**Background**

Technical schools and small prototype shops want to teach and try out five-axis milling without buying a production machine. They need a benchtop five-axis CNC milling machine for light cuts in plastics and soft metals. Students should see every axis move, so the front and both sides stay open; the buyer guards the bench.

**Goals**

- Take work up to 130 mm across and 80 mm high, 5 kg with its fixture.
- Tilt between tool and work from 25° one way to 105° the other, and turn the work without end.
- Travel at least 300 mm sideways and 250 mm front to back; lift the cutter 130 mm above the face that carries the work.
- Reach 3.5 m/min on the straight axes and 15 rpm on the rotary ones.
- Withstand a 245 N cutting force at the cutter's tip.
- If power fails, the spindle must not sink onto the work. If a limit switch fails, solid stops must end every limited travel against the drive's full force.

**Constraints**

- Use the motor spindle that buyers already stock: 80 mm diameter, 239 mm long, water-cooled, 2.2 kW, 24,000 rpm, ER20 collets.
- Stay within 1,450 mm wide, 1,150 mm deep and 1,050 mm high with the axes anywhere, leads included. Mass at most 80 kg.
- 230 V single-phase supply, 3.2 kW in all. The controls stand in a separate cabinet with plug-in leads. No plug may fit the socket of another supply, and the metal frame must be earthed.
- Dry indoor workshop, with chips about.
- About 20 machines a year, at a middle price.
- The maker is a small machine shop. Its mill takes nothing much over half a metre long, and the volume pays for no casting patterns or dies.

## Design

**What the cut and the work ask for**

The largest work has its far corner about 101 mm from a tilt axis that lies 3 mm above its seat: √(65² + 77²). A 245 N cut there asks 245 × 0.101 = 25 N m of the tilt. At the work's rim it asks 245 × 0.065 = 16 N m of the turntable. The vertical axis lifts about 12 kg against the cut: 118 + 245 = 363 N.

**Design decisions**

1. **Both rotary axes go under the work.** A swivelling spindle would hold its cutter about 147 mm from a pivot in its clamp. That needs 36 N m, and the swivel's drive would hang on the vertical axis. A trunnion on the table needs 25 N m and leaves the spindle upright.

2. **One fixed column, with a cross table in front.** A portal would be stiffer, but the trunnion with its drive is about 630 mm wide. The beam must span that on two posts, which close off the sides. One column keeps three sides open.

3. **The frame is slotted aluminium profile, 150 x 30.** Base and table are 750 mm long and the column 720, too long for the mill. Sawn profile needs only dowel seats and broken ends. A 60 mm section would be stiffer, but would raise the table by 60 mm and add weight. The frame is softer, for light cuts. Two 12 mm gussets brace the column to 432 mm above the base's underside and reach forward past the Y rails' last screws, so no bare stretch of base carries the column's moment.

4. **X, Y and Z share one module.** Two supported 16 mm round rails stand 90 mm apart and carry four ball blocks. Profiled rails want machined seats, which this mill cannot cut at these lengths. A cut along the spindle loads each Z block with 245 × 0.263 / (2 × 0.084) = 384 N, before the head's weight.

5. **A 16 x 5 ball screw and a 400 W servo drive each module.** 1.27 N m gives 2π × 1.27 × 0.9 / 0.005 = 1,436 N, four times the need on Z. At 800 rpm the axis runs 4 m/min. Two angular-contact bearings hold the screw at the motor end, and the far end floats. Each servo has a brake; the one on Z is to hold the head when power fails.

6. **Stops are sized for the servo's peak, 4.3 kN.** Blocks under rail screws work in pairs. Each takes 2,150 N at 12 mm height, and its heel stands 11 mm behind the screw, so the screw is pulled with about 2.3 kN. At one end of Y and Z a rubber buffer meets the dowelled bearing support instead. The tilt ends on a sleeved 8 mm pin, 40 mm from its axis, in a groove of the driven upright: 54 N m at a stall press it with 1,350 N.

7. **The tilt axis lies 126 mm above the trunnion base.** The work's corner needs 101 mm. The belt pulley under the cradle sweeps √(90.5² + 57.6²) = 107 mm, which leaves 19 mm. That sweep also sets the rear end of Y, 6 mm short of the Z screw.

8. **The turntable motor stands beside the platter.** Hung under the cradle floor, a 115 mm stepper would reach 185 mm below the tilt axis and strike the base. Instead it stands upside down in a pocket, 123 mm from the platter's axis. A 28:70 belt and a 30:1 strain-wave unit follow. The motor gives 0.65 × 75 × 0.70 = 34 N m at 20 rpm. The reducer is good for 27 N m and I rate the axis at 25, against 16 needed. The reducer's crossed-roller bearing carries the platter.

9. **A stepper and a 25:1 planetary gearbox tilt the cradle.** They give 2.1 × 25 × 0.94 = 49 N m at 20 rpm. The gearbox is good for 40 N m and I rate the axis at 35, against 25 needed. A worm would hold without current, but needs an offset housing; the planetary bolts on in line. Two preloaded 7205 bearings locate the cradle on the idle side. One 6205 floats on the driven side, so the two uprights do not fight over the cradle's length.

10. **A hollow head carries the spindle 288 mm ahead of the column.** It is milled out from behind, with 10 mm walls around the main pocket. A slit clamp holds the 80 mm body. Two screws lock it and a third jacks it open.

11. **Leads end at one panel behind the column.** All 14 circuits enter a closed terminal box through glands. Each supply has its own shell or coding. The panel also closes column and gussets into a box against twist. An earth bar feeds the mains sockets, and straps go to column and table. Limit switches and their leads lie in the profiles' middle slots, mostly under cover strips.

**Making, at 20 a year**

- Sawn, then routed or drilled: base, column, table, feet; small stop blocks from flat bar.
- Laser-cut: gussets, socket panel, rubber buffers.
- Milled from 6061: saddle, carriage plates, nut housings, brackets, head, clamp and most of the trunnion. Holes that must agree are cut in one set-up.
- Milled from C45: screw supports and bearing retainers.
- Turned: pivots, spacers and idler pin from C45; reducer collar and platter from 6061. The pivots' journals are ground.
- Dowelled pairs use one round hole and one slot, so spacing errors do not bind. The column's edges have slots only, because its foot sets its height.
- Bought: rails, blocks, screws, motors, gearbox, reducer, belt drive, bearings, spindle, switches, connectors.

**Assembly and service**

1. Load nuts, switches and covers into the base; fit rails and feet.
2. Clock one rail from the profile's edge. Run on the saddle, and tighten the other rail after a full run. Fit the Y drive.
3. Build Z on the column, stand it on the base, then dowel and screw the gussets.
4. Fit the X carriage, table and X drive.
5. Build the cradle, slide the uprights onto its pivots, and add the trunnion base.
6. Bolt the trunnion down with the cradle swung 30° each way to open the screws. Then fit the tilt drive.
7. Fit head, clamp and spindle; wire the panel; test earth, limits and stop.

For service, the idler comes out on one screw and the belt then slips off over the pulley rims. The tilt clamp is reached through a plugged hole in the upright.

**Check against the brief**

- Work 130 x 80 mm: met; 25 mm clear of the trunnion base.
- 5 kg: to be tested. X stops at +126 mm because the overhung table then pulls one block with an estimated 335 N. The cut's share is still to be added, and the sum set against the block's limit under pull.
- Tilt and turn: met, −30° to +120°, and endless.
- Travel: met. Stop to stop it is 359 and 325 mm. Allowing 14 mm for the switch at each end leaves 331 and 297.
- Lift above the platter: met, 146 mm after the same allowance.
- Speeds: met, 4 m/min and 20 rpm.
- 245 N: the drives meet it. The frame is to be tested; I expect it to give by some tenths of a millimetre, so accurate work means light cuts. If the buyer needs less give at 245 N, base and column need the 60 mm section.
- Spindle holding: not shown yet. The head turns the screw with 118 × 0.005 / 2π = 0.09 N m; the Z brake's torque and closing time, and the drop until it closes, are to be worked out.
- Stops: sized for full drive force; to be tested.
- Spindle fit: met, an 80 mm H7 bore for the 80 mm body.
- Size: met with bare leads, about 1,300 x 1,020 x 950 mm with table travel; to be checked again with the hoses, the cabinet's plugs and the conduit named below.
- Mass: to be weighed. The first estimate was 67 kg, and the detailed pieces come nearer 72.
- Power: not shown yet, even with the spindle held back. At about 80% efficiency a full 2,200 W at its shaft draws 2,750 W, and the whole machine would pass 3.2 kW by about 590 W. So the inverter's torque limit is set to 72%, which leaves 2,200 × 0.72 = 1,584 W and costs 28% of the cutting power. With the servos at 60%, the DC supplies at 85% and 100 W for pump and controller, the machine draws 1,584 / 0.8 + 3 × 106 / 0.6 + (302 + 48) / 0.85 + 100 = 3,022 W. The losses are estimates, and only 178 W are left: the draw is to be measured at full load before release, and the limit lowered if it passes 3.2 kW.
- Plugs: met, 7/8 inch for the inverter and M12 coded M, T, X and A for the rest. Earthing: to be tested on each machine.
- Chips about: missed. Three moving leads at mains voltage still need the conduit named below.
- Open front and sides: met; the one column stands at the back.
- Maker's shop: met. Nothing for the mill is over 432 mm long, and no piece needs a pattern or die.
- Price: not costed; to be done before release.

Weak spots, all still open:

- Tilt and turntable have no brake or encoder, and are homed again after a stop. Without current the cradle can swing back toward level, into a cutter still in the work; a brake on the tilt motor would prevent it.
- Each arc-minute of gearbox play is 0.03 mm at the work's corner.
- The leads hang free, and the rails have wipers but no covers. Chips can cut the moving leads of the X servo, the spindle and the Y servo, whose lead is tied into the bundle that the table pulls, down to their mains-voltage cores. Before release, these three must run in chip-proof flexible conduit, tested over the full travel. Its bore, its tightest bend and its ends at plugs and clips have still to be worked out, and so have new paths, because the leads in the bundle lie against one another and leave it no room.
- Only the control program keeps the cutter off work and trunnion. It lifts the cutter to the top of its travel before Y runs right through, and runs the table out to the front before Z goes below the top of the trunnion base.

The model does not yet include the conduit; it still has the three leads bare.

design.py (build123d, millimetres) builds the pieces and their assembly, and ends with product, the parts list, where each made piece names the folder of its shop programs. Its other words: bodies: what moves as one, the first standing still; joins: how the copies of a body hold; joints: a tree, each at 0 in the pose drawn; flexible: thin and springy; stops: copies that meet at the end of a range; couples: gears, screws, belts and cables; cables: drawn only; order: each copy with the way it comes from, and how far; show: about six seconds of the product at work; prop: only held or worked on; carries: the load of its use; yearly: how many are made in a year; spec: the ratings, loads, sizes and flows of such a product; drives: what moves each axis; tools: tool points with their payload. Part 1 of 4:

FILE: design.py
"""Five-axis benchtop milling machine: X, Y and Z on slotted profile, and an A/C trunnion on the table."""
import math
from collections import defaultdict

from build123d import *


def grid(xs, ys):
    return [(x, y) for y in ys for x in xs]


def both(size):
    return (-size, size)


def square(side):
    return grid(both(side / 2), both(side / 2))


def polar(radius, angle):
    return (radius * math.cos(math.radians(angle)), radius * math.sin(math.radians(angle)))


def bolt_circle(d, count, start=0):
    return [polar(d / 2, start + 360 * k / count) for k in range(count)]


# Metric screws (ISO 4762) and their holes, by thread size
PITCH = {3: 0.5, 4: 0.7, 5: 0.8, 6: 1, 8: 1.25}
SCREW_HEAD = {3: 5.5, 4: 7, 5: 8.5, 6: 10, 8: 13}
SCREW_KEY = {3: 2.5, 4: 3, 5: 4, 6: 5, 8: 6}
CLEARANCE = {3: 3.4, 4: 4.5, 5: 5.5, 6: 6.6, 8: 9}
COUNTERBORE = {3: 6, 5: 9.5, 6: 11}
SINK = 7  # usual depth of a counterbore
RUN_OUT = 3  # pitches drilled past a blind thread
LEAD_IN = 0.5  # chamfer of bores, spigots and shaft ends
EDGE = 0.3  # broken edges
SPIGOT_PLAY = 0.05
DOWEL_D, DOWEL_L, DOWEL_HOLE, DOWEL_TIGHT, REAM_STOCK = 5, 12, 7, 4.97, 0.2  # ISO 2338, pressed into one piece, H7 in the other
BIG_DOWEL_D, BIG_DOWEL_L, BIG_DOWEL_TIGHT = 8, 24, 7.97  # they pass a slot's mouth into a reamed hole in its floor
BIG_DOWEL_GRIP, SHORT_GRIP, PROFILE_DOWEL_HOLE = 8, 6.5, 23  # in a plate; in a screw support or bracket; from a profile's face through its core
# The second dowel of a pair stands in a slot, which holds it across and leaves their distance free: length, width, depth
DOWEL_SLOT, BIG_DOWEL_SLOT = (8, DOWEL_D + 0.03, DOWEL_HOLE), (12, BIG_DOWEL_D + 0.03, 17)
RING_NIP = 0.5  # gap under a cover whose spigot clamps bearing rings
SET_SCREW_L, M4_WASHER = 6, (4.3, 9, 0.8)  # ISO 4026, ISO 7089
MAGNET_D, MAGNET_T, MAGNET_SEAT = 6, 3, 6.1

# Slotted profile 150 x 30, slot 8
PROFILE_W, PROFILE_T, PROFILE_R, PROFILE_WEB, CORE_D = 150, 30, 2, 2, 6.8
SLOT_PITCH, SLOT_MOUTH, SLOT_LIP, SLOT_WIDE, SLOT_KNEE, SLOT_DEPTH = 30, 8.2, 2.2, 16.5, 4, 8
SLOTS = [k * SLOT_PITCH for k in range(-2, 3)]
PROFILE_FACES = {"rail face": (0, PROFILE_T / 2), "back": (0, -PROFILE_T / 2), "right edge": (PROFILE_W / 2, 0), "left edge": (-PROFILE_W / 2, 0)}
SLOT_NUT_L, SLOT_NUT_TOP, SLOT_NUT_BOTTOM, SLOT_PLAY, LEAF_W, LEAF_L = 12, 0.5, 6.7, 0.25, 5, 2.8
COVER_W, COVER_PROUD, COVER_WALL, COVER_BARB, COVER_DEPTH = 9.6, 0.4, 0.7, 0.4, 3.4  # strip that closes a slot

# Frame
FOOT_L, FOOT_W, FOOT_H, FOOT_WALL = 1200, 60, 30, 3
FEET_Y = (-145, 335)
FOOT_HOLES = grid(both(SLOTS[-1]), both(15))
BASE_L, BASE_FRONT = 750, -342
BASE_TOP, BASE_REAR = FOOT_H + PROFILE_T, BASE_FRONT + BASE_L
COLUMN_L, COLUMN_Y = 720, 288
GUSSET_T, GUSSET_H, GUSSET_TOP, GUSSET_R = 12, 432, 50, 2
GUSSET_FOOT = BASE_REAR - COLUMN_Y
GUSSET_SLOPE = math.degrees(math.atan2(GUSSET_FOOT - GUSSET_TOP, GUSSET_H - PROFILE_T))
GUSSET_COLUMN_HOLES = [(PROFILE_T / 2, 100 + 75 * k) for k in range(5)]
GUSSET_TOE, GUSSET_TOE_H, GUSSET_KNEE, GUSSET_KNEE_R = 110, 70, 55, 20  # it runs forward under the saddle to the Y rails' last screws
GUSSET_BASE_HOLES = [(12 - GUSSET_TOE + 40 * k, PROFILE_T / 2) for k in range(6)]
GUSSET_BASE_DOWELS, GUSSET_COLUMN_DOWELS = grid((-78, 82), [PROFILE_T / 2]), grid([PROFILE_T / 2], (60, 285))  # they square the column

# A linear axis: x across it, y ("at") from the motor end of its profile, z up from the profile's face
AXIS_H = 25  # screw and rail centres
# SBR16 supported rails and SBR16UU blocks
RAIL_X, RAIL_D, RAIL_W, RAIL_FLANGE, RAIL_ROOT, RAIL_NECK = 45, 16, 40, 5, 18.5, 8
RAIL_AT, RAIL_FIRST_HOLE, RAIL_HOLE_PITCH = {"X": 83, "Y": 71, "Z": 71}, 11, 150
RAIL_L = {"X": 645, "Y": 480, "Z": 625}
BLOCK_W, BLOCK_H, BLOCK_TOP, BLOCK_OPENING, BUSH_D, BUSH_L, BLOCK_THREAD = 45, 33, 20, 80, 28, 43, 12
BLOCK_HOLES = grid(both(16), both(15))
BLOCKS = grid(both(RAIL_X), both(42))
DECK_H = AXIS_H + BLOCK_TOP  # underside of a carriage
DECK_BLOCK_HOLES = [(x + a, y + b) for x, y in BLOCKS for a, b in BLOCK_HOLES]
# Ball screw SFU1605 with ends for BK12 and BF12 bearings
SCREW_D, SCREW_LEAD, BALL_D, BALL_CIRCLE = 16, 5, 3.3, 16.8
JOURNAL_D, JOURNAL_L, JOURNAL_THREAD, STUB_D, STUB_L, TAIL_L = 12, 39, 14, 10, 15, 11
CLIP_GROOVE, CLIP_GROOVE_W, CLIP_D, CLIP_T = 9.6, 1.1, 13.2, 1  # DIN 471
NUT_D, NUT_L, NUT_FLANGE_D, NUT_FLANGE_T, NUT_FLATS, NUT_CIRCLE = 28, 42, 48, 10, 40, 38
NUT_HOLES = bolt_circle(NUT_CIRCLE, 4, 45)
HOUSING_W, HOUSING_L, HOUSING_BELOW, HOUSING_THREAD = 44, 40, 19.5, 11.5
HOUSING_AT = -5  # its flange face from the middle of the carriage
HOUSING_HOLES = grid(both(16.5), (20, 33))
DECK_HOUSING_HOLES = [(x, y + HOUSING_AT) for x, y in HOUSING_HOLES]
DECK_THREAD = 9
# Screw supports, of the BK12 and BF12 pattern, widened to reach the slots
SUPPORT_W, SUPPORT_WING_H, SUPPORT_CROWN_W, SUPPORT_H, SUPPORT_R = 72, 33, 34, 43, 0.5
FIXED_T, FIXED_AT, SUPPORT_THROAT = 25, 69, 22
FIXED_HOLES = grid(both(SLOT_PITCH), (6, 19))
FLOATING_T, TAIL_INSET = 20, 6
FLOATING_AT = {axis: RAIL_AT[axis] + RAIL_L[axis] + 1 for axis in "XYZ"}
FLOATING_HOLES = grid(both(SLOT_PITCH), [FLOATING_T / 2])
THRUST_BEARING, TAIL_BEARING, PIVOT_BEARING = (12, 28, 8), (10, 26, 8), (25, 52, 15)  # 7001; 6000; 6205 and 7205
RETAINER_T, RETAINER_SPIGOT, RETAINER_R, RETAINER_SINK, RETAINER_THREAD = 5, 2.5, 2, 3, 7
RETAINER_HOLES = square(26)
THRUST_SEAT = 2 * THRUST_BEARING[2] + RETAINER_SPIGOT - RING_NIP
SPACER_D, SPACER_BORE, SPACER_L = 16, 12.1, FIXED_T - THRUST_SEAT
LOCKNUT_W, LOCKNUT_T = 19, 8  # RN12
# Jaw coupling 30 x 40
COUPLING_D, HUB_L, SPIDER_T, JAWS, JAW_ROOT, HUB_SLIT, HUB_SCREW_X, HUB_SCREW_SEAT = 30, 14, 12, 3, 16, 1.5, -10, 3.5
# Motor bracket (NEMA 23 holes) and the plate that adapts it to the servo
BRACKET_W, BRACKET_H, BRACKET_T, BRACKET_R, BRACKET_BORE, BRACKET_THREAD = 70, 62, 13, 2, 34, 9.5
BRACKET_FOOT_L, BRACKET_FOOT_T = 30, 7
BRACKET_FOOT_HOLES = grid(both(SLOT_PITCH), (9, 23))
BRACKET_DOWEL, FIXED_DOWEL = (0, 16), (0, FIXED_AT - FIXED_T / 2)  # they line the servo up with the screw and take its thrust
NEMA_W, NEMA_PITCH, NEMA_PILOT, NEMA_PILOT_H = 57, 47.14, 38.1, 1.6  # NEMA 23
NEMA_HOLES = square(NEMA_PITCH)
PLATE_W, Z_PLATE_W, PLATE_H, PLATE_T, PLATE_R, PLATE_BORE, PLATE_SPIGOT = 86, 78, 78, 15, 1, 31, 2
SERVO_TURN = 38  # the servo is turned on its plate to clear the bracket screws
# 60 mm servo, 400 W
SERVO_W, SERVO_L, SERVO_FLANGE, SERVO_CAP, SERVO_CORNER = 60, 142, 7, 36, 11
SERVO_PILOT, SERVO_PILOT_H, SERVO_CIRCLE, SERVO_SHAFT_D, SERVO_SHAFT_L = 50, 3, 70, 14, 30
PILOT_SEAT = SERVO_PILOT_H + 0.5
POWER_PLUG_Z, ENCODER_PLUG_Z, SERVO_PLUG_L, SERVO_PLUG_W, SERVO_PLUG_H = 70, 111, 25, 18, 11
SERVO_SCREWS, SERVO_SCREW_WELL, SERVO_SCREW_ROOM = bolt_circle(56, 4, 45), 8, 4
SERVO_SCREW_SEATS = (SERVO_L - SERVO_CAP, SERVO_L - SERVO_SCREW_ROOM)  # on the end shield and on the encoder cap
SERVO_ROTOR = ((30, 18, 70), (44, 88, 92), (34, 122, 124))  # d, from, to of magnets, brake disc and encoder disc
# Carriages
CARRIAGE_W, CARRIAGE_L, CARRIAGE_T, CARRIAGE_R, CARRIAGE_SINK = 150, 135, 10, 1, 5.5
CARRIAGE_HEAD_HOLES = grid(both(69.5), both(30))
CARRIAGE_SADDLE_HOLES = grid(both(66), both(12))
CARRIAGE_DOWELS = grid(both(62), [0])
BUFFER_W, BUFFER_L, BUFFER_T, BUFFER_R = 44, 16, 6, 3
BUFFER_HOLES, BUFFER_SLEEVE, BUFFER_HOLE = grid(both(13), [0]), (4.3, 7, BUFFER_T), 7  # the screws clamp steel sleeves
BUFFER_AT = (BUFFER_L - CARRIAGE_L) / 2  # on Y and Z, where it meets the fixed support
DECK_BUFFER_HOLES = [(x, BUFFER_AT) for x, _ in BUFFER_HOLES]
STOP_BLOCK_W, STOP_BLOCK_L, STOP_BLOCK_H, STOP_BLOCK_NOSE = 10, 15, 18, 4  # the nose stands ahead of its screw
STOP_PAD_T, STOP_PAD_Z = 2, 12
# Stops on rail screws meet the blocks. X ends before the table's overhang overloads them, and Y before the tilted cradle meets the Z screw
RAIL_STOPS_AT = {"X": (RAIL_FIRST_HOLE, 511), "Y": (RAIL_FIRST_HOLE + 3 * RAIL_HOLE_PITCH,), "Z": (RAIL_FIRST_HOLE + 3 * RAIL_HOLE_PITCH,)}
RAIL_STOPS = {axis: grid(both(SLOT_PITCH), [RAIL_AT[axis] + at for at in RAIL_STOPS_AT[axis]]) for axis in "XYZ"}
SADDLE_LEFT, SADDLE_RIGHT, SADDLE_FRONT, SADDLE_T, SADDLE_R, SADDLE_SMALL_R = -126, 82, -72, 15, 25, 5
SADDLE_REAR, SADDLE_SINK = 98, 6.5
SWITCH_L, SWITCH_SCREW_AT, OVERTRAVEL = 25, 7, 5  # limit switch in the middle slot

# The axes as drawn, and their travel from there
SADDLE_Y, TABLE_Y, CROSS_X, HEAD_Z = 37, 59, -18, 551.5
TABLE_L, TABLE_RIGHT = 750, 379
RANGE = {"X": (-232.5, 126.5), "Y": (-242.5, 82.5), "Z": (-233, 92), "A": (-36, 126)}  # from stop to stop; A works from -30 to 120
CUTTING_FORCE = 245
SAFE_Z = 30  # the cutter clears the blank drawn here; the control program lifts it to the top of Z, which clears the largest work tilted too
TABLE_UNDER = BASE_TOP + DECK_H + SADDLE_T + CARRIAGE_T + DECK_H
TABLE_TOP = TABLE_UNDER + PROFILE_T
SADDLE_CROSS_HOLES = [(CROSS_X + y, TABLE_Y - SADDLE_Y + x) for x, y in CARRIAGE_SADDLE_HOLES]
SADDLE_DOWELS = [(CROSS_X + y, TABLE_Y - SADDLE_Y + x) for x, y in CARRIAGE_DOWELS]

# Head and spindle clamp
HEAD_W, HEAD_L, HEAD_FLANGE, HEAD_FLANGE_W, HEAD_THREAD = 128, 165, 15, 149, 16
HEAD_WALL, HEAD_POCKET, HEAD_POCKET_R = 10, 95, 18
HEAD_CORE_D, HEAD_CORE_DEPTH, HEAD_CORES = 48, 150, grid(both(26), both(29))  # lightening bores
SPINDLE_D = 80
CLAMP_TOP, CLAMP_H, CLAMP_RING_D, CLAMP_W, CLAMP_EAR, CLAMP_FLANGE, CLAMP_SLIT = 594, 78, 100, 106, 25, 16, 2
CLAMP_BACK = COLUMN_Y - DECK_H - CARRIAGE_T - HEAD_L
CLAMP_ROOT_R = 8.5
CLAMP_HOLES = grid(both(58.5), both(25))
CLAMP_SCREW_X, CLAMP_SCREWS_Z, CLAMP_SPOT_D, CLAMP_SPOT = 46, both(22), 12, 1
CLAMP_SCREW_L, CLAMP_THREAD, JACK_DEPTH = 35, 14, 3
CLAMP_RISE = CLAMP_TOP - CLAMP_H / 2 - HEAD_Z
HEAD_CLAMP_HOLES = [(x, y + CLAMP_RISE) for x, y in CLAMP_HOLES]
# Spindle, from the lower end of its body; ER20 collet and nut
SPINDLE_Z, SPINDLE_L, SPINDLE_CAP_L, SPINDLE_NOSE_D, SPINDLE_NOSE_L, SPINDLE_BOSS_D, SPINDLE_BOSS_H = 500, 210, 29, 68, 13, 38, 6
SPINDLE_SHAFT_D, SPINDLE_END, COLLET_THREAD, COLLET_THREAD_L = 22, -51, 25, 14
SPINDLE_ROTOR = ((25, 0, 45), (40, 45, 165), (15, 165, 200))  # d, from, to of front journal, rotor and rear journal
COLLET_D, COLLET_L, COLLET_ANGLE, COLLET_NOSE, COLLET_NUT_D, COLLET_NUT_FLATS, COLLET_NUT_L = 20, 31.5, 8, 8, 34, 30, 22
COLLET_CONE = [(7, -COLLET_NOSE), (COLLET_D / 2, 5 - COLLET_NOSE)]  # where the nut presses
CUTTER_D, CUTTER_L, CUTTER_FLUTE, CUTTER_TIP = 3, 60, 18, 408
FITTING_R, FITTING_TURNS, PLUG_TURN = 31, (170, 215), 40
FITTINGS = [polar(FITTING_R, turn) for turn in FITTING_TURNS]
FITTING_THREAD, FITTING_DEPTH, SPINDLE_PLUG_L, SPINDLE_SOCKET_D, SPINDLE_SOCKET_H, PLUG_THREAD = 8, 7, 50, 20, 5, 10
WATER_BORE, JACKET_FROM, JACKET_RIB = 4, 40, 20  # the water goes round the stator, from one side of a rib to the other

# Trunnion
TRUNNION_LEFT, TRUNNION_T, TRUNNION_R = -190, 12, 1
TRUNNION_HOLES = grid((-102, 145), both(SLOTS[-1]))
A_HEIGHT = 126  # A axis over the trunnion base
A_Z = TABLE_TOP + TRUNNION_T + A_HEIGHT
CRADLE_ENDS = {-1: -118, 1: 173}  # from the C axis, by side
CRADLE_GAP, UPRIGHT_T, UPRIGHT_W, UPRIGHT_TOP, UPRIGHT_R = 2, 60, 100, 52, 1
TRUNNION_RIGHT = CRADLE_ENDS[1] + CRADLE_GAP + UPRIGHT_T
FOOT_THREAD = 13  # M6 in uprights and cheeks
UPRIGHT_HOLES, UPRIGHT_DOWELS = grid(both(38), both(18)), grid(both(38), [0])
UPRIGHTS_X = [end + side * (CRADLE_GAP + UPRIGHT_T / 2) for side, end in CRADLE_ENDS.items()]
TRUNNION_UPRIGHT_HOLES = [(x + b, a) for x in UPRIGHTS_X for a, b in UPRIGHT_HOLES]
TRUNNION_DOWELS = [(x + b, a) for x in UPRIGHTS_X for a, b in UPRIGHT_DOWELS]
TABLE_DOWELS = grid(UPRIGHTS_X, [0])  # in the table's middle slot, they set A along X
UPRIGHT_RECESS_D, UPRIGHT_RECESS, UPRIGHT_THROAT = 62, 14, 45
END_PLATE_R, END_SPIGOT, END_BORE, GEARBOX_PLATE_T, IDLE_COVER_T = 6, 11, 44, 12, 10
DRIVE_SPIGOT, IDLE_SPIGOT, IDLE_RECESS, PLATE_DOWEL = 3, END_SPIGOT + RING_NIP, 2, [(0, -41)]
END_PLATE_HOLES, END_SINK, END_THREAD = square(82), 6, 14
PIVOT_SEAT = 2 * PIVOT_BEARING[2] + END_SPIGOT
# Pivots, from the face that bears on the cheek
PIVOT_PILOT_D, PIVOT_PILOT_L, PIVOT_FLANGE_D, PIVOT_FLANGE_T, PIVOT_SHOULDER_D, PIVOT_CIRCLE = 30, 4, 58, 8, 32, 45
PIVOT_HOLES, PIVOT_DOWEL = bolt_circle(PIVOT_CIRCLE, 6), [polar(PIVOT_CIRCLE / 2, 90)]
# The idle pivot locates the cradle: nut and cover close the gap that the two 7205 are ground to, which preloads them
IDLE_SHOULDER, IDLE_PIVOT_L = CRADLE_GAP + UPRIGHT_T - PIVOT_SEAT, 63
PIVOT_PITCH, PIVOT_RELIEF_D, PIVOT_RELIEF_AT, PIVOT_RELIEF_W, PIVOT_END_CHAMFER = 1.5, 22.7, 49, 3, 1
GUK_D, GUK_T, GUK_RING_D, GUK_RING_T = 38, 10.5, 33, 3  # GUK 25 x 1.5: its nylon ring locks it, and a socket turns it from the end
# The driven pivot floats in one 6205. A collar draws its slit nose shut on the gearbox's shaft
BEARING_FLOAT, PIVOT_L, PIVOT_HOLLOW_D, PIVOT_HUB_L = 0.5, 64, 19.5, 26
PIVOT_SHOULDER = IDLE_SHOULDER + BEARING_FLOAT
PIVOT_GROOVE_AT, PIVOT_GROOVE, PIVOT_GROOVE_W, PIVOT_CLIP_D, PIVOT_CLIP_T = PIVOT_SHOULDER + PIVOT_BEARING[2], 23.9, 1.3, 29.9, 1.2  # DIN 471
NOSE_D, NOSE_AT, NOSE_SLIT, NOSE_SLIT_L = 22, 40, 1.5, 23
SHAFT_COLLAR_D, SHAFT_COLLAR_L, SHAFT_COLLAR_AT, SHAFT_COLLAR_SCREW_X, SHAFT_COLLAR_SEAT = 42, 15, 46, -16, 5
COLLAR_ACCESS = [(-SHAFT_COLLAR_SCREW_X, SHAFT_COLLAR_AT + SHAFT_COLLAR_L / 2 - CRADLE_GAP - UPRIGHT_T)]  # in the upright's rear face
ACCESS_D, PLUG_HEAD_D, PLUG_HEAD_T, PLUG_L = 11, 14, 1, 6
KEY_W, KEY_L, KEY_TOP, KEYWAY_TOP = 5, 25, 9, 9.3  # DIN 6885 on a 14 mm shaft, keyway JS9
# Tilt stop: a buffer on a pin in the cheek runs in a groove of the driven upright
TILT_R, TILT_STOP_TURN, TILT_PIN_GRIP, TILT_BUFFER_D, TILT_BUFFER_L, TILT_GROOVE_W, TILT_GROOVE = 40, -135, 12, 12, 10, 14, 11.5
TILT_STOP = [polar(TILT_R, TILT_STOP_TURN)]
TILT_GROOVE_ENDS = [TILT_STOP_TURN + end - math.copysign(math.degrees((TILT_GROOVE_W - TILT_BUFFER_D) / 2 / TILT_R), end) for end in RANGE["A"]]
# Cradle
CHEEK_T, CHEEK_R, CHEEK_EYE, CRADLE_DROP, CRADLE_W, CRADLE_T, CRADLE_R = 20, 50, 14, 58, 120, 12, 1
CHEEK_HOLES, CHEEK_DOWELS = grid((-38, 0, 38), [0]), grid(both(19), [0])
CHEEK_SEAT, CHEEK_THREAD = PIVOT_PILOT_L + 0.5, 10
CHEEKS_X = [end - side * CHEEK_T / 2 for side, end in CRADLE_ENDS.items()]
CRADLE_CHEEK_HOLES = [(x, a) for x in CHEEKS_X for a, _ in CHEEK_HOLES]
CRADLE_DOWELS = [(x, a) for x in CHEEKS_X for a, _ in CHEEK_DOWELS]
# Steppers and the 60 mm planetary gearbox of A
STEPPER_FLANGE, STEPPER_FRONT, STEPPER_STACK, STEPPER_REAR, STEPPER_NOTCH = 5, 12, 90, 13, 9.5
STEPPER_SHAFT_D, STEPPER_SHAFT_L, SHAFT_FLAT, STEPPER_ROTOR_D, STEPPER_OUTLET = 8, 30, 0.5, 35, 3
GEARBOX_W, GEARBOX_D, GEARBOX_L, GEARBOX_FLANGE, GEARBOX_ADAPTER, GEARBOX_THREAD = 60, 57, 79, 12, 23, 10
GEARBOX_SHAFT_L, A_RATIO = 35, 25
CARRIER_D, CARRIER_Z, SUN_D, SUN_L, SUN_HUB_D, SUN_HUB_Z = 41, (20, 54), 12, 14, 22, (57, 74)
ADAPTER_AT, ADAPTER_SPIGOT, ADAPTER_SINK, ADAPTER_HOLES = GEARBOX_L - GEARBOX_ADAPTER, 1.5, 5, bolt_circle(50, 4)
TIE_AT, TIE_W, TIE_T, TIE_LOOP = 21, 3.6, 1.2, 44
BUNDLE_TIE, BUNDLE_TURN, BUNDLE_LEADS = (352, 392, 44), 15, 6  # where the topmost lead passes the tie behind the rear foot
# C drive: belt HTD 535-5M-9 and a size 25 strain-wave unit
C_MOTOR_X, MOTOR_SINK, BELT_TAKE_UP = 123, 8, 1.5
MOTOR_POCKET_L, MOTOR_POCKET_W, MOTOR_POCKET_R, MOTOR_SLOT_W = 61, 58, 4.5, 38.5
BELT_PITCH, BELT_W, BELT_T, BELT_CORD, MOTOR_TEETH, REDUCER_TEETH, C_RATIO = 5, 9, 1.7, 0.57, 28, 70, 30
PULLEY_W, PULLEY_RIM, PULLEY_HUB_D, PULLEY_HUB_L = 11, 1, 26, 7
PULLEY_SCREW_Z = PULLEY_W / 2 + PULLEY_RIM + PULLEY_HUB_L / 2
IDLER, IDLER_BEARING, IDLER_HEAD, IDLER_THREAD = (78, -10), (12, 32, 14), 2.5, 8  # a 62201 on the back of the belt, wider than its track
BELT_DROP, IDLER_DROP = SPACER_L + IDLER_BEARING[2] / 2, SPACER_L + IDLER_BEARING[2]  # under the cradle: the middle of pulleys and idler; the idler's face
IDLER_SHANK_D, IDLER_SHANK_L = IDLER_BEARING[0] - 0.02, IDLER_DROP - RING_NIP
COLLAR_D, COLLAR_H, COLLAR_BORE = 120, 23, 86.1
REDUCER_FLANGE_D, REDUCER_FLANGE_T, REDUCER_SINK = 112, 8, 5
REDUCER_D, REDUCER_L, REDUCER_SHAFT_D, OUTPUT_D, OUTPUT_TOP, OUTPUT_CIRCLE = 86, 33, 12, 62, 18, 42  # from the flange's seat
FLEXSPLINE_D, CUP_WALL, SPLINE_Z, CUP_Z, RACE_Z, RACE = 61, 0.8, (-26, -16), -3, 3, 3.5
REDUCER_HOLES = bolt_circle(99, 8, 22.5)
OUTPUT_HOLES, OUTPUT_DOWEL = bolt_circle(OUTPUT_CIRCLE, 6), [polar(OUTPUT_CIRCLE / 2, 90)]
DIAMOND_LAND, DIAMOND_FLANK = 1.5, 30  # the pilot centres the platter, and a diamond pin in the reducer's H7 pin hole sets its angle
PLATTER_D, PLATTER_T, PLATTER_DROP, PLATTER_EDGE = 170, 17, 3, 1
PLATTER_SEAT = 3
SEAL_D, SEAL_BORE, SEAL_H, SEAL_PRESS = 72, 60.5, 7, 0.5  # V-ring VA-60
WORK_CIRCLE, WORK_TURN, WORK_THREAD = 89, -80, 11.5
WORK_HOLES, OUTER_WORK_HOLES = bolt_circle(WORK_CIRCLE, 6, WORK_TURN), bolt_circle(140, 6, -105)
BLANK_D, BLANK_H, BLANK_NECK_D, BLANK_NECK_TOP, BLANK_FLANGE_D, BLANK_FLANGE, BLANK_EDGE = 80, 55, 58, 30, 84, 5, 1
PIN_D, PIN_L, PIN_DEPTH, PIN_HOLE = 8, 30, 11, 7.9
WASHER_D, WASHER_T = 15, 2  # DIN 7349, M5
# Hall home switches M8 x 1 of A and C
HOME_D, HOME_PITCH, HOME_L, HOME_THREAD, HOME_WELL, HOME_GAP = 8, 1, 50, 18, 20, 1.5
A_MAGNET_TURN, C_HOME = 20, [polar(78, 160)]
A_MAGNET = [polar(TILT_R, A_MAGNET_TURN)]
A_SWITCH_REACH = 8  # degrees to either side of a switch, within which the magnet's south pole works it
# Each switch stands beyond its end of the tilt, and is on from 5 degrees before the stop; A homes to the first
A_SWITCHES = [polar(TILT_R, A_MAGNET_TURN - end - math.copysign(A_SWITCH_REACH - OVERTRAVEL, end)) for end in RANGE["A"]]

# Socket panel on the gussets' rear edges, from their foot. It closes column and gussets into a box against twist
PANEL_W, PANEL_H, PANEL_T, PANEL_R, PANEL_THREAD = 176, 255, 3, 5, 11
PANEL_SCREWS_AT = [15 + 45 * k for k in range(6)]
PANEL_HOLES = grid(both((PROFILE_W + GUSSET_T) / 2), PANEL_SCREWS_AT)
PANEL_PITCH, PANEL_PLAY = 28, 0.3
PANEL_COLUMNS = [k * PANEL_PITCH for k in range(-2, 3)]
SOCKET_D, SOCKET_L, SOCKET_FLANGE, SOCKET_NUT_T, PANEL_FINE = 16, 10, 2, 3, 1.5  # connectors with an M16 x 1.5 mounting
SOCKET_ROWS, GLAND_ROWS = [104 + k * PANEL_PITCH for k in range(3)], (62, 34, 208)
CIRCUITS = (("X limits", "X encoder", "Y encoder", "Y power", "X power"),  # seen from behind, from the lower left
            ("Y limits", "A stepper", "C stepper", "C home", "A limits"),
            (None, "Z encoder", "Z power", "Z limits", "spindle"))
SOCKETS, GLANDS = ({circuit: (x, y) for y, row in zip(rows, CIRCUITS) for x, circuit in zip(PANEL_COLUMNS, row) if circuit} for rows in (SOCKET_ROWS, GLAND_ROWS))
SOCKET_KINDS = {"Inverter socket": (22, [90], 4, ["spindle"]),
                "Power socket": (12, [90, 210], 6, ["Z power", "Y power", "X power"]),
                "Stepper socket": (12, [90, 180], 4, ["A stepper", "C stepper"]),
                "Encoder socket": (12, [90, 135], 8, ["X encoder", "Y encoder", "Z encoder"]),
                "Signal socket": (12, [90], 5, ["X limits", "Y limits", "Z limits", "A limits", "C home"])}
MAINS_CIRCUITS = ("Z power", "spindle", "Y power", "X power")
GLAND_D, GLAND_THREAD, GLAND_L, GLAND_NUT_T, SPINDLE_GLAND_D, SPINDLE_GLAND_L = 12, 8, 22, 4, 16, 25  # M12 and M16 x 1.5
SMALL_GLANDS = [at for circuit, at in GLANDS.items() if circuit != "spindle"]
BOX_W, BOX_L, BOX_DEPTH, BOX_WALL, BOX_R, BOX_FROM, BOX_THREAD, BOX_LOOP = 145, 220, 45, 2, 6, 12, 11, 29  # it shuts in all terminals; the panel is its lid
BOX_HOLES = grid(both(BOX_W / 2 - BOX_R), (BOX_FROM + BOX_R, BOX_FROM + BOX_L - BOX_R))
EARTH_STUDS = grid(PANEL_COLUMNS[:1], (SOCKET_ROWS[2], GLAND_ROWS[2]))  # for the cabinet's earth wire, and for the straps
BAR_W, BAR_L, BAR_T, BAR_HOLE, BAR_WAYS = 10, 64, 8, 3.5, [(k - 1.5) * 7.5 for k in range(4)]
BAR_AT, BAR_STUDS = (PANEL_COLUMNS[0], (SOCKET_ROWS[2] + GLAND_ROWS[2]) / 2), grid([0], both((GLAND_ROWS[2] - SOCKET_ROWS[2]) / 2))
LUG_T, LUG_L, SERRATED_WASHER, FOOT_WASHER, M5_NUT_T = 0.8, 18, (5.3, 10, 0.6), (6.4, 11, 0.7), 4.7
CONTACT_WASHER = (5.1, 16, 1.2)  # NF E 25-511 L, tightened flat; it spans a slot's mouth under an earth lug
P_CLIP_ARM, P_CLIP_W, P_CLIP_T, COLUMN_CLIPS_Z, SPINDLE_CLIP_Z, COLUMN_STRAP_Z, TABLE_STRAP_X = 12, 10, 1.5, 400, 750, 370, -225
HOOD_W, HOOD_T, HOOD_L, HOOD_BOOT_D = 33, 16, 45, 11  # D-sub 9
CONNECTOR_D, CONNECTOR_L = 26, 65  # each half of an in-line connector
SERVO_LEAD, STEPPER_LEAD, SPINDLE_LEAD, SWITCH_LEAD, SPLICE_D = 6, 5, 8, 3, 16  # cable diameters

UP = (Align.CENTER, Align.CENTER, Align.MIN)
DOWN = (Align.CENTER, Align.CENTER, Align.MAX)


# Faces and features. A face's normal points out of the metal.

def top(z):
    return Plane.XY.offset(z)


def under(z):
    """Looks down; its y runs against the piece's."""
    return Plane(origin=(0, 0, z), x_dir=(1, 0, 0), z_dir=(0, 0, -1))


def back(y, z=0):
    """Looks along +y; its y runs down the piece's z."""
    return Plane(origin=(0, y, z), x_dir=(1, 0, 0), z_dir=(0, 1, 0))


def front(y, z=0):
    """Looks along -y; its y runs up the piece's z."""
    return Plane(origin=(0, y, z), x_dir=(1, 0, 0), z_dir=(0, -1, 0))


def flank(x):
    """Looks away from x = 0; on the right its x runs along the piece's y, and its y up the piece's z."""
    return Plane(origin=(x, 0, 0), x_dir=(0, math.copysign(1, x), 0), z_dir=(math.copysign(1, x), 0, 0))


def flipped(points):
    return [(x, -y) for x, y in points]


def drill(face, points, d, depth):
    with Locations(face), Locations(*points):
        Hole(d / 2, depth)


def tap(face, points, size, depth):
    """Blind threads with their tap drill."""
    drill(face, points, size, depth)
    drill(face, points, size - PITCH[size], depth + RUN_OUT * PITCH[size])


def counterbore(face, points, size, sink=SINK):
    with Locations(face), Locations(*points):
        CounterBoreHole(CLEARANCE[size] / 2, COUNTERBORE[size] / 2, sink)


def bore(face, d, depth, points=((0, 0),)):
    """A seat with its lead-in."""
    with Locations(face), Locations(*points):
        Cylinder(d / 2, depth, align=DOWN, mode=Mode.SUBTRACT)
        Cone(d / 2 - LEAD_IN, d / 2 + LEAD_IN, 2 * LEAD_IN, align=DOWN, mode=Mode.SUBTRACT)


def dowel_holes(face, points, d=DOWEL_D, depth=DOWEL_HOLE):
    """Reamed, over a deeper drilled hole."""
    drill(face, points, d, depth)
    drill(face, points, round(d) - REAM_STOCK, depth + 1)


def dowel_slots(face, points, size, turn=0):
    length, width, depth = size
    with BuildSketch(face) as slots, Locations(*points):
        SlotOverall(length, width, rotation=turn)
    extrude(slots.sketch, -depth, mode=Mode.SUBTRACT)


def line_turn(points):
    (x0, y0), (x1, y1) = points
    return math.degrees(math.atan2(y1 - y0, x1 - x0))


def dowel_seats(face, pair):
    """A reamed hole for the first dowel, and a slot in line with it for the second."""
    dowel_holes(face, pair[:1])
    dowel_slots(face, pair[1:], DOWEL_SLOT, line_turn(pair))


def disc(d, z0, z1, mode=Mode.ADD):
    with Locations((0, 0, z0)):
        Cylinder(d / 2, z1 - z0, align=UP, mode=mode)


def spigot(seat_d, length):
    """Stands down from z = 0, with its play and lead-in."""
    d = seat_d - SPIGOT_PLAY
    disc(d, LEAD_IN - length, 0)
    with Locations((0, 0, -length)):
        Cone(d / 2 - LEAD_IN, d / 2, LEAD_IN, align=UP)


def outline(corners, plane=Plane.XY):
    """A sketch through corners (x, y) or (x, y, radius)."""
    with BuildSketch(plane) as sketch:
        with BuildLine():
            Polyline(*[c[:2] for c in corners], close=True)
        make_face()
        for x, y, radius in (c for c in corners if len(c) == 3):
            fillet(sketch.vertices().sort_by_distance((x, y, 0))[0], radius)
    return sketch.sketch


def rectangle(x0, x1, y0, y1, radius, plane=Plane.XY):
    with BuildSketch(plane) as sketch:
        with Locations(((x0 + x1) / 2, (y0 + y1) / 2)):
            RectangleRounded(x1 - x0, y1 - y0, radius)
    return sketch.sketch


def symmetric(half):
    """The corners of a right half, and those of its mirror image."""
    return [*half, *[(-c[0], *c[1:]) for c in reversed(half)]]


def turned(corners):
    """A half section (r, z) to revolve about z."""
    return outline(corners, Plane.XZ)


def sawn_edges(part, axis):
    """Of both ends of a length along that axis."""
    near, *_, far = part.faces().sort_by(axis)
    return near.edges() + far.edges()


# Frame

def make_foot():
    with BuildPart() as foot:
        Box(FOOT_L, FOOT_W, FOOT_H, align=DOWN)
        with Locations((0, 0, -FOOT_WALL)):
            Box(FOOT_L, FOOT_W - 2 * FOOT_WALL, FOOT_H, align=DOWN, mode=Mode.SUBTRACT)
        chamfer(sawn_edges(foot, Axis.X), EDGE)
        drill(top(0), FOOT_HOLES, CLEARANCE[6], FOOT_WALL)
    return foot.part


def slot_corners(play=0, start=0, end=SLOT_DEPTH):
    """A T-slot under y = 0, or with play what slides in it."""
    neck, wide = SLOT_MOUTH / 2 - play, SLOT_WIDE / 2 - play
    return symmetric([(wide - (end - SLOT_KNEE), -end), (wide, -SLOT_KNEE), (wide, -SLOT_LIP), (neck, -SLOT_LIP), (neck, -start)])


def profile_section():
    half = PROFILE_T / 2
    narrow = (SLOT_PITCH - SLOT_WIDE) / 2 - PROFILE_WEB
    wide = (SLOT_PITCH - CORE_D) / 2 - PROFILE_WEB
    knee = half - SLOT_KNEE - PROFILE_WEB * math.tan(math.radians(22.5))
    waist = knee - (wide - narrow)
    slot = outline(slot_corners())
    cell = outline(symmetric([(narrow, SLOT_LIP - half), (narrow, -knee), (wide, -waist), (wide, waist), (narrow, knee), (narrow, half - SLOT_LIP)]))
    with BuildSketch() as section:
        RectangleRounded(PROFILE_W, PROFILE_T, PROFILE_R)
        for side in both(1):
            with Locations(*[Location((x, side * half), 90 - side * 90) for x in SLOTS], Location((side * PROFILE_W / 2, 0), -side * 90)):
                add(slot, mode=Mode.SUBTRACT)
        with GridLocations(SLOT_PITCH, 0, len(SLOTS) - 1, 1):
            add(cell, mode=Mode.SUBTRACT)
        with GridLocations(SLOT_PITCH, 0, len(SLOTS), 1):
            Circle(CORE_D / 2, mode=Mode.SUBTRACT)
    return section.sketch


def profile_face(side):
    """Its x runs along the middle slot, from the motor end."""
    return Plane((*PROFILE_FACES[side], 0), x_dir=(0, 0, -1), z_dir=(*PROFILE_FACES[side], 0))


def profile_dowels(axis, side):
    """The reamed holes and the slots in one face of an axis's profile. Of two dowels in one piece, one has a hole and the other a slot.
    The column's edges have slots only: its foot on the base sets its height, and the dowels its lean."""
    holes, slots = [], []
    if side == "rail face":
        holes = [at for _, at in (BRACKET_DOWEL, FIXED_DOWEL)]
    elif side == "back" and axis == "X":
        holes, slots = ([TABLE_RIGHT - x] for x, _ in TABLE_DOWELS)
    elif side != "back" and axis == "Y":
        holes, slots = ([COLUMN_Y + x - BASE_FRONT] for x, _ in GUSSET_BASE_DOWELS)
    elif side != "back" and axis == "Z":
        slots = [PROFILE_T + COLUMN_L - y for _, y in GUSSET_COLUMN_DOWELS]
    return grid(holes, [0]), grid(slots, [0])


def profile(axis, length):
    with BuildPart() as beam:
        extrude(profile_section(), -length)
        chamfer(sawn_edges(beam, Axis.Z), EDGE)
        for side in PROFILE_FACES:
            holes, slots = profile_dowels(axis, side)
            if holes:
                drill(profile_face(side), holes, BIG_DOWEL_D, PROFILE_DOWEL_HOLE)
            if slots:
                dowel_slots(profile_face(side), slots, BIG_DOWEL_SLOT)
    return beam.part


def make_base_beam():
    return profile("Y", BASE_L)


def make_column():
    return profile("Z", COLUMN_L)


def make_table():
    return profile("X", TABLE_L)


def gusset_edge(side=1):
    """The sloping rear edge; its y runs up the slope."""
    x, y = polar(1, GUSSET_SLOPE)
    return Plane((side * GUSSET_FOOT, PROFILE_T, GUSSET_T / 2), x_dir=(0, 0, -side), z_dir=(side * x, y, 0))


def make_right_gusset():
    corners = [(-GUSSET_TOE, GUSSET_TOE_H), (-GUSSET_TOE, 0), (GUSSET_FOOT, 0), (GUSSET_FOOT, PROFILE_T), (GUSSET_TOP, GUSSET_H), (0, GUSSET_H)]
    knee = [(0, GUSSET_TOE_H + GUSSET_KNEE), (-GUSSET_KNEE, GUSSET_TOE_H)]
    with BuildPart() as gusset:
        extrude(outline([(*c, GUSSET_R) for c in corners] + [(*c, GUSSET_KNEE_R) for c in knee]), GUSSET_T)
        counterbore(top(GUSSET_T), GUSSET_COLUMN_HOLES + GUSSET_BASE_HOLES, 6)
        drill(top(GUSSET_T), GUSSET_COLUMN_DOWELS + GUSSET_BASE_DOWELS, BIG_DOWEL_TIGHT, GUSSET_T)
        tap(gusset_edge(), grid([0], PANEL_SCREWS_AT), 6, PANEL_THREAD)
    return gusset.part


def make_left_gusset():
    right = make_right_gusset()
    with BuildPart() as gusset:
        add(right)
        mirror(about=Plane.YZ, mode=Mode.REPLACE)
    return gusset.part


def make_socket_panel():
    with BuildPart() as panel:
        extrude(rectangle(*both(PANEL_W / 2), 0, PANEL_H, PANEL_R), PANEL_T)
        drill(top(PANEL_T), SOCKETS.values(), SOCKET_D + PANEL_PLAY, PANEL_T)
        drill(top(PANEL_T), SMALL_GLANDS, GLAND_D + PANEL_PLAY, PANEL_T)
        drill(top(PANEL_T), [GLANDS["spindle"]], SPINDLE_GLAND_D + PANEL_PLAY, PANEL_T)
        drill(top(PANEL_T), EARTH_STUDS, CLEARANCE[5], PANEL_T)
        drill(top(PANEL_T), BOX_HOLES, CLEARANCE[4], PANEL_T)
        drill(top(PANEL_T), PANEL_HOLES, CLEARANCE[6], PANEL_T)
    return panel.part


# Linear axes. Pieces on a ball screw have z along it, toward the motor, and y away from the profile.

def support_outline():
    wing, crown = SUPPORT_WING_H - AXIS_H, SUPPORT_H - AXIS_H
    return outline(symmetric([(SUPPORT_W / 2, -AXIS_H, SUPPORT_R), (SUPPORT_W / 2, wing), (SUPPORT_CROWN_W / 2, wing), (SUPPORT_CROWN_W / 2, crown)]))


def make_fixed_support():
    with BuildPart() as support:
        extrude(support_outline(), -FIXED_T)
        drill(top(0), [(0, 0)], SUPPORT_THROAT, FIXED_T)
        bore(top(0), THRUST_BEARING[1], THRUST_SEAT)  # H7, for two 7001
        tap(top(0), RETAINER_HOLES, 3, RETAINER_THREAD)
        drill(back(SUPPORT_WING_H - AXIS_H), FIXED_HOLES, CLEARANCE[5], SUPPORT_WING_H)
        dowel_holes(front(-AXIS_H, -FIXED_T / 2), [(0, 0)], BIG_DOWEL_TIGHT, SHORT_GRIP)
    return support.part


def make_floating_support():
    with BuildPart() as support:
        extrude(support_outline(), -FLOATING_T)
        bore(top(0), TAIL_BEARING[1], FLOATING_T)  # H7, for a 6000
        drill(back(SUPPORT_WING_H - AXIS_H), FLOATING_HOLES, CLEARANCE[5], SUPPORT_WING_H)
    return support.part


def make_bearing_retainer():
    with BuildPart() as retainer:
        with BuildSketch():
            RectangleRounded(SUPPORT_CROWN_W, SUPPORT_CROWN_W, RETAINER_R)
        extrude(amount=RETAINER_T)
        spigot(THRUST_BEARING[1], RETAINER_SPIGOT)
        Hole(SUPPORT_THROAT / 2)
        counterbore(top(RETAINER_T), RETAINER_HOLES, 3, RETAINER_SINK)
    return retainer.part


def make_bearing_spacer():
    with BuildPart() as spacer:
        disc(SPACER_D, 0, SPACER_L)
        Hole(SPACER_BORE / 2)
    return spacer.part


def make_motor_bracket():
    with BuildPart() as bracket:
        with BuildSketch():
            RectangleRounded(BRACKET_W, BRACKET_H, BRACKET_R)
        extrude(amount=BRACKET_T)
        with BuildSketch():
            with Locations((0, BRACKET_FOOT_T / 2 - AXIS_H)):
                Rectangle(BRACKET_W, BRACKET_FOOT_T)
        extrude(amount=-BRACKET_FOOT_L)
        bore(top(BRACKET_T), BRACKET_BORE, BRACKET_T)
        tap(top(BRACKET_T), NEMA_HOLES[:2], 5, BRACKET_THREAD)
        drill(top(BRACKET_T), NEMA_HOLES[2:], 5, BRACKET_T)  # M5 through
        drill(back(BRACKET_FOOT_T - AXIS_H), BRACKET_FOOT_HOLES, CLEARANCE[5], BRACKET_FOOT_T)
        drill(back(BRACKET_FOOT_T - AXIS_H), [BRACKET_DOWEL], BIG_DOWEL_TIGHT, BRACKET_FOOT_T)
    return bracket.part


def servo_holes(turn):
    return bolt_circle(SERVO_CIRCLE, 4, 45 + turn)


def motor_plate(width, turn):
    with BuildPart() as plate:
        with BuildSketch():
            RectangleRounded(width, PLATE_H, PLATE_R)
        extrude(amount=PLATE_T)
        spigot(BRACKET_BORE, PLATE_SPIGOT)
        Hole(PLATE_BORE / 2)
        bore(top(PLATE_T), SERVO_PILOT, PILOT_SEAT)  # 60 mm servo flange
        counterbore(top(PLATE_T), NEMA_HOLES, 5)
        drill(top(PLATE_T), servo_holes(turn), 4, PLATE_T)  # M4 through
    return plate.part


def make_motor_plate():
    return motor_plate(PLATE_W, -SERVO_TURN)


def make_z_motor_plate():
    return motor_plate(Z_PLATE_W, SERVO_TURN)


def make_nut_housing():
    with BuildPart() as housing:
        extrude(rectangle(*both(HOUSING_W / 2), -HOUSING_BELOW, BLOCK_TOP, 1), -HOUSING_L)
        bore(top(0), NUT_D, HOUSING_L)  # SFU1605 nut
        tap(top(0), NUT_HOLES, 5, HOUSING_THREAD)
        tap(back(BLOCK_TOP), HOUSING_HOLES, 5, DECK_THREAD)
        drill(front(-HOUSING_BELOW, -HOUSING_L / 2), [(0, 0)], MAGNET_SEAT, MAGNET_T)
    return housing.part


def make_carriage_plate():
    """For X and Z. The guide blocks lie on z = 0."""
    with BuildPart() as plate:
        with BuildSketch():
            RectangleRounded(CARRIAGE_W, CARRIAGE_L, CARRIAGE_R)
        extrude(amount=CARRIAGE_T)
        face = top(CARRIAGE_T)
        counterbore(face, DECK_BLOCK_HOLES + DECK_HOUSING_HOLES, 5, CARRIAGE_SINK)
        drill(face, DECK_BUFFER_HOLES, 4, CARRIAGE_T)  # M4 through
        drill(face, CARRIAGE_HEAD_HOLES, 5, CARRIAGE_T)  # M5 through
        drill(face, CARRIAGE_SADDLE_HOLES, CLEARANCE[6], CARRIAGE_T)
        drill(face, CARRIAGE_DOWELS, DOWEL_TIGHT, CARRIAGE_T)
    return plate.part


def make_saddle():
    corners = [(SADDLE_LEFT, SADDLE_FRONT, SADDLE_R), (SADDLE_RIGHT, SADDLE_FRONT, SADDLE_SMALL_R),
               (SADDLE_RIGHT, SADDLE_REAR, SADDLE_SMALL_R), (SADDLE_LEFT, SADDLE_REAR, SADDLE_R)]
    with BuildPart() as saddle:
        extrude(outline(corners), SADDLE_T)
        face = top(SADDLE_T)
        counterbore(face, DECK_BLOCK_HOLES + DECK_HOUSING_HOLES, 5, SADDLE_SINK)
        drill(face, DECK_BUFFER_HOLES, 4, SADDLE_T)  # M4 through
        drill(face, SADDLE_CROSS_HOLES, 6, SADDLE_T)  # M6 through
        dowel_seats(face, SADDLE_DOWELS)
    return saddle.part


def make_buffer():
    with BuildPart() as buffer:
        with BuildSketch():
            RectangleRounded(BUFFER_W, BUFFER_L, BUFFER_R)
        extrude(amount=BUFFER_T)
        drill(top(BUFFER_T), BUFFER_HOLES, BUFFER_HOLE, BUFFER_T)
    return buffer.part


def make_stop_block():
    """About its screw, on a rail's flange. The carriage comes from -y; the heel keeps it from tipping, and the rail's web from turning."""
    with BuildPart() as block:
        with BuildSketch(), Locations((0, STOP_BLOCK_L / 2 - STOP_BLOCK_NOSE)):
            Rectangle(STOP_BLOCK_W, STOP_BLOCK_L)
        extrude(amount=STOP_BLOCK_H)
        drill(top(STOP_BLOCK_H), [(0, 0)], CLEARANCE[5], STOP_BLOCK_H)
    return block.part

# Head

def make_head():
    """The flange lies on z = 0, and y is up."""
    with BuildPart() as head:
        Box(HEAD_FLANGE_W, CARRIAGE_L, HEAD_FLANGE, align=UP)
        Box(HEAD_W, CARRIAGE_L, HEAD_L, align=UP)
        with BuildSketch():
            RectangleRounded(HEAD_W - 2 * HEAD_WALL, CARRIAGE_L - 2 * HEAD_WALL, HEAD_POCKET_R)
        extrude(amount=HEAD_POCKET, mode=Mode.SUBTRACT)
        drill(under(0), HEAD_CORES, HEAD_CORE_D, HEAD_CORE_DEPTH)
        drill(under(0), CARRIAGE_HEAD_HOLES, CLEARANCE[5], HEAD_FLANGE)
        dowel_seats(under(0), flipped(CARRIAGE_DOWELS))
        tap(top(HEAD_L), HEAD_CLAMP_HOLES, 6, HEAD_THREAD)
    return head.part


def clamp_plan(*root_radius):
    seat = CLAMP_BACK - CLAMP_FLANGE
    block = outline(symmetric([(CLAMP_W / 2, -CLAMP_EAR, 0.5), (CLAMP_W / 2, seat, *root_radius), (HEAD_W / 2, seat, 0.5), (HEAD_W / 2, CLAMP_BACK, 0.5)]))
    with BuildSketch() as plan:
        add(block)
        Circle(CLAMP_RING_D / 2)
        fillet([v for v in plan.vertices() if abs(math.hypot(v.X, v.Y) - CLAMP_RING_D / 2) < 0.01], CLAMP_ROOT_R)
    return plan.sketch


def make_spindle_clamp():
    """About the spindle's axis. The outer screws at the slit lock it; the middle one jacks it open."""
    lock_screws, jack_screw = grid([CLAMP_SCREW_X], CLAMP_SCREWS_Z), [(CLAMP_SCREW_X, 0)]
    with BuildPart() as clamp:
        extrude(clamp_plan(), CLAMP_H / 2, both=True)
        bore(top(CLAMP_H / 2), SPINDLE_D, CLAMP_H)  # H7
        tap(front(CLAMP_SLIT / 2), lock_screws, 6, CLAMP_THREAD)
        drill(front(-CLAMP_EAR), lock_screws, CLEARANCE[6], CLAMP_EAR)
        drill(front(-CLAMP_EAR), jack_screw, 6, CLAMP_EAR)  # M6 through the ear
        drill(front(0), jack_screw, 6 - PITCH[6], JACK_DEPTH)  # room for the tap
        with Locations(front(CLAMP_SPOT - CLAMP_EAR)), Locations(*lock_screws, *jack_screw):
            Cylinder(CLAMP_SPOT_D / 2, CLAMP_EAR, align=UP, mode=Mode.SUBTRACT)
        with Locations((CLAMP_SCREW_X, 0)):
            Box(CLAMP_W - SPINDLE_D, CLAMP_SLIT, CLAMP_H, mode=Mode.SUBTRACT)
        drill(back(CLAMP_BACK), CLAMP_HOLES, CLEARANCE[6], CLAMP_FLANGE)
    return clamp.part


# Trunnion. Pieces on the A axis have z along it, away from the cradle, and y up.

def make_trunnion_base():
    with BuildPart() as base:
        extrude(rectangle(TRUNNION_LEFT, TRUNNION_RIGHT, *both(PROFILE_W / 2), TRUNNION_R), TRUNNION_T)
        counterbore(top(TRUNNION_T), TRUNNION_HOLES, 6)
        counterbore(under(0), TRUNNION_UPRIGHT_HOLES, 6)
        dowel_holes(top(TRUNNION_T), TRUNNION_DOWELS, DOWEL_TIGHT)
        drill(top(TRUNNION_T), TABLE_DOWELS, BIG_DOWEL_TIGHT, TRUNNION_T)
    return base.part


def upright_block():
    with BuildPart() as upright:
        extrude(rectangle(*both(UPRIGHT_W / 2), -A_HEIGHT, UPRIGHT_TOP, UPRIGHT_R), -UPRIGHT_T)
        Hole(UPRIGHT_THROAT / 2)
        bore(top(0), PIVOT_BEARING[1], PIVOT_SEAT)  # H7
        bore(under(-UPRIGHT_T), UPRIGHT_RECESS_D, UPRIGHT_RECESS)
        tap(top(0), END_PLATE_HOLES, 6, END_THREAD)
        sole = front(-A_HEIGHT, -UPRIGHT_T / 2)
        tap(sole, UPRIGHT_HOLES, 6, FOOT_THREAD)
        dowel_seats(sole, UPRIGHT_DOWELS)
    return upright.part


def make_upright():
    """On the driven side."""
    first, second = TILT_GROOVE_ENDS
    with BuildPart() as upright:
        add(upright_block())
        with BuildSketch(top(-UPRIGHT_T)):  # its ends stop the tilt
            SlotArc(Edge.make_circle(TILT_R, start_angle=first, end_angle=second), TILT_GROOVE_W)
        extrude(amount=TILT_GROOVE, mode=Mode.SUBTRACT)
        drill(flank(UPRIGHT_W / 2), COLLAR_ACCESS, ACCESS_D, UPRIGHT_W / 2)
        dowel_holes(top(0), PLATE_DOWEL, DOWEL_TIGHT)
    return upright.part


def make_idle_upright():
    with BuildPart() as upright:
        add(upright_block())
        drill(top(0), A_SWITCHES, HOME_WELL, UPRIGHT_T - HOME_THREAD)  # for the switches and their locknuts
        drill(top(0), A_SWITCHES, HOME_D, UPRIGHT_T)  # M8 x 1
    return upright.part


def end_plate(thickness, spigot_l):
    """Closes an upright. On the idle side its spigot clamps the outer rings; on the driven side it only centres the gearbox."""
    with BuildPart() as plate:
        with BuildSketch():
            RectangleRounded(UPRIGHT_W, UPRIGHT_W, END_PLATE_R)
        extrude(amount=thickness)
        spigot(PIVOT_BEARING[1], spigot_l)
        disc(END_BORE, -spigot_l, IDLE_RECESS, Mode.SUBTRACT)
        counterbore(top(thickness), END_PLATE_HOLES, 6, END_SINK)
    return plate.part


def make_gearbox_plate():
    with BuildPart() as plate:
        add(end_plate(GEARBOX_PLATE_T, DRIVE_SPIGOT))
        Hole(END_BORE / 2)
        bore(top(GEARBOX_PLATE_T), SERVO_PILOT, PILOT_SEAT)  # 60 mm gearbox flange
        drill(top(GEARBOX_PLATE_T), servo_holes(0), 5, GEARBOX_PLATE_T)  # M5 through
        dowel_holes(under(0), flipped(PLATE_DOWEL))
    return plate.part


def make_idle_cover():
    with BuildPart() as cover:
        add(end_plate(IDLE_COVER_T, IDLE_SPIGOT))
        drill(top(IDLE_COVER_T), A_SWITCHES, CLEARANCE[6], IDLE_COVER_T)  # for the switches' leads
    return cover.part


def pivot_flange(shoulder, journal_end):
    """Pilot, flange, shoulder and the journal, which is ground to j6, a push fit."""
    with BuildPart() as shaft:
        disc(PIVOT_FLANGE_D, 0, PIVOT_FLANGE_T)
        disc(PIVOT_SHOULDER_D, 0, shoulder)
        disc(PIVOT_BEARING[0], 0, journal_end)
        chamfer(shaft.edges().group_by(Axis.Z)[-1], LEAD_IN)
        spigot(PIVOT_PILOT_D, PIVOT_PILOT_L)
        drill(top(PIVOT_FLANGE_T), PIVOT_HOLES, CLEARANCE[5], PIVOT_FLANGE_T)
        drill(top(PIVOT_FLANGE_T), PIVOT_DOWEL, DOWEL_D, PIVOT_FLANGE_T)
    return shaft.part


def make_pivot_shaft():
    with BuildPart() as shaft:
        add(pivot_flange(PIVOT_SHOULDER, NOSE_AT))
        disc(NOSE_D, NOSE_AT, PIVOT_L)
        chamfer(shaft.edges().group_by(Axis.Z)[-1], LEAD_IN)
        with Locations((0, 0, PIVOT_GROOVE_AT)):
            add(make_ring(PIVOT_GROOVE, PIVOT_SHOULDER_D, PIVOT_GROOVE_W), mode=Mode.SUBTRACT)
        bore(top(PIVOT_L), SERVO_SHAFT_D, PIVOT_L)  # H7
        disc(PIVOT_HOLLOW_D, -PIVOT_PILOT_L, PIVOT_L - PIVOT_HUB_L, Mode.SUBTRACT)
        with Locations((KEYWAY_TOP / 2, 0, PIVOT_L)):
            Box(KEYWAY_TOP, KEY_W, PIVOT_HUB_L, align=DOWN, mode=Mode.SUBTRACT)
        with Locations((0, 0, PIVOT_L)):
            Box(NOSE_SLIT, PIVOT_SHOULDER_D, NOSE_SLIT_L, align=DOWN, mode=Mode.SUBTRACT)
    return shaft.part


def make_idle_pivot():
    with BuildPart() as shaft:
        add(pivot_flange(IDLE_SHOULDER, PIVOT_RELIEF_AT))
        disc(PIVOT_RELIEF_D, PIVOT_RELIEF_AT, PIVOT_RELIEF_AT + PIVOT_RELIEF_W)
        disc(PIVOT_BEARING[0], PIVOT_RELIEF_AT + PIVOT_RELIEF_W, IDLE_PIVOT_L)  # M25 x 1.5
        chamfer(shaft.edges().group_by(Axis.Z)[-1], PIVOT_END_CHAMFER)
    return shaft.part


def make_cheek():
    with BuildPart() as cheek:
        with BuildSketch():
            with BuildLine():
                FilletPolyline((-CHEEK_R, 0), (-CHEEK_R, -CRADLE_DROP), (CHEEK_R, -CRADLE_DROP), (CHEEK_R, 0), radius=0.5)
                CenterArc((0, 0), CHEEK_R, 0, 180)
            make_face()
        extrude(amount=-CHEEK_T)
        Hole(CHEEK_EYE / 2)
        bore(top(0), PIVOT_PILOT_D, CHEEK_SEAT)
        tap(top(0), PIVOT_HOLES, 5, CHEEK_THREAD)
        dowel_holes(top(0), PIVOT_DOWEL, DOWEL_TIGHT)
        drill(top(0), A_MAGNET, MAGNET_SEAT, MAGNET_T)
        dowel_holes(top(0), TILT_STOP, BIG_DOWEL_TIGHT, TILT_PIN_GRIP)
        sole = front(-CRADLE_DROP, -CHEEK_T / 2)
        tap(sole, CHEEK_HOLES, 6, FOOT_THREAD)
        dowel_seats(sole, CHEEK_DOWELS)
    return cheek.part


def make_cradle_floor():
    """About the C axis, its upper face at z = 0."""
    with BuildPart() as floor:
        extrude(rectangle(*CRADLE_ENDS.values(), *both(CRADLE_W / 2), CRADLE_R), -CRADLE_T)
        bore(top(0), REDUCER_D, CRADLE_T)  # H7
        with BuildSketch():
            with Locations((C_MOTOR_X, 0)):
                RectangleRounded(MOTOR_POCKET_L, MOTOR_POCKET_W, MOTOR_POCKET_R)
        extrude(amount=-MOTOR_SINK, mode=Mode.SUBTRACT)
        with BuildSketch():  # NEMA 23, slotted to tension the belt
            with Locations((C_MOTOR_X, 0)):
                SlotCenterToCenter(2 * BELT_TAKE_UP, MOTOR_SLOT_W)
                with Locations(*NEMA_HOLES):
                    SlotCenterToCenter(2 * BELT_TAKE_UP, CLEARANCE[4])
        extrude(amount=-CRADLE_T, mode=Mode.SUBTRACT)
        drill(top(0), REDUCER_HOLES, 5, CRADLE_T)  # M5 through
        drill(top(0), C_HOME, HOME_D, CRADLE_T)  # M8 x 1
        tap(under(-CRADLE_T), flipped([IDLER]), 5, IDLER_THREAD)
        counterbore(under(-CRADLE_T), CRADLE_CHEEK_HOLES, 6)
        dowel_holes(top(0), CRADLE_DOWELS, DOWEL_TIGHT)
    return floor.part
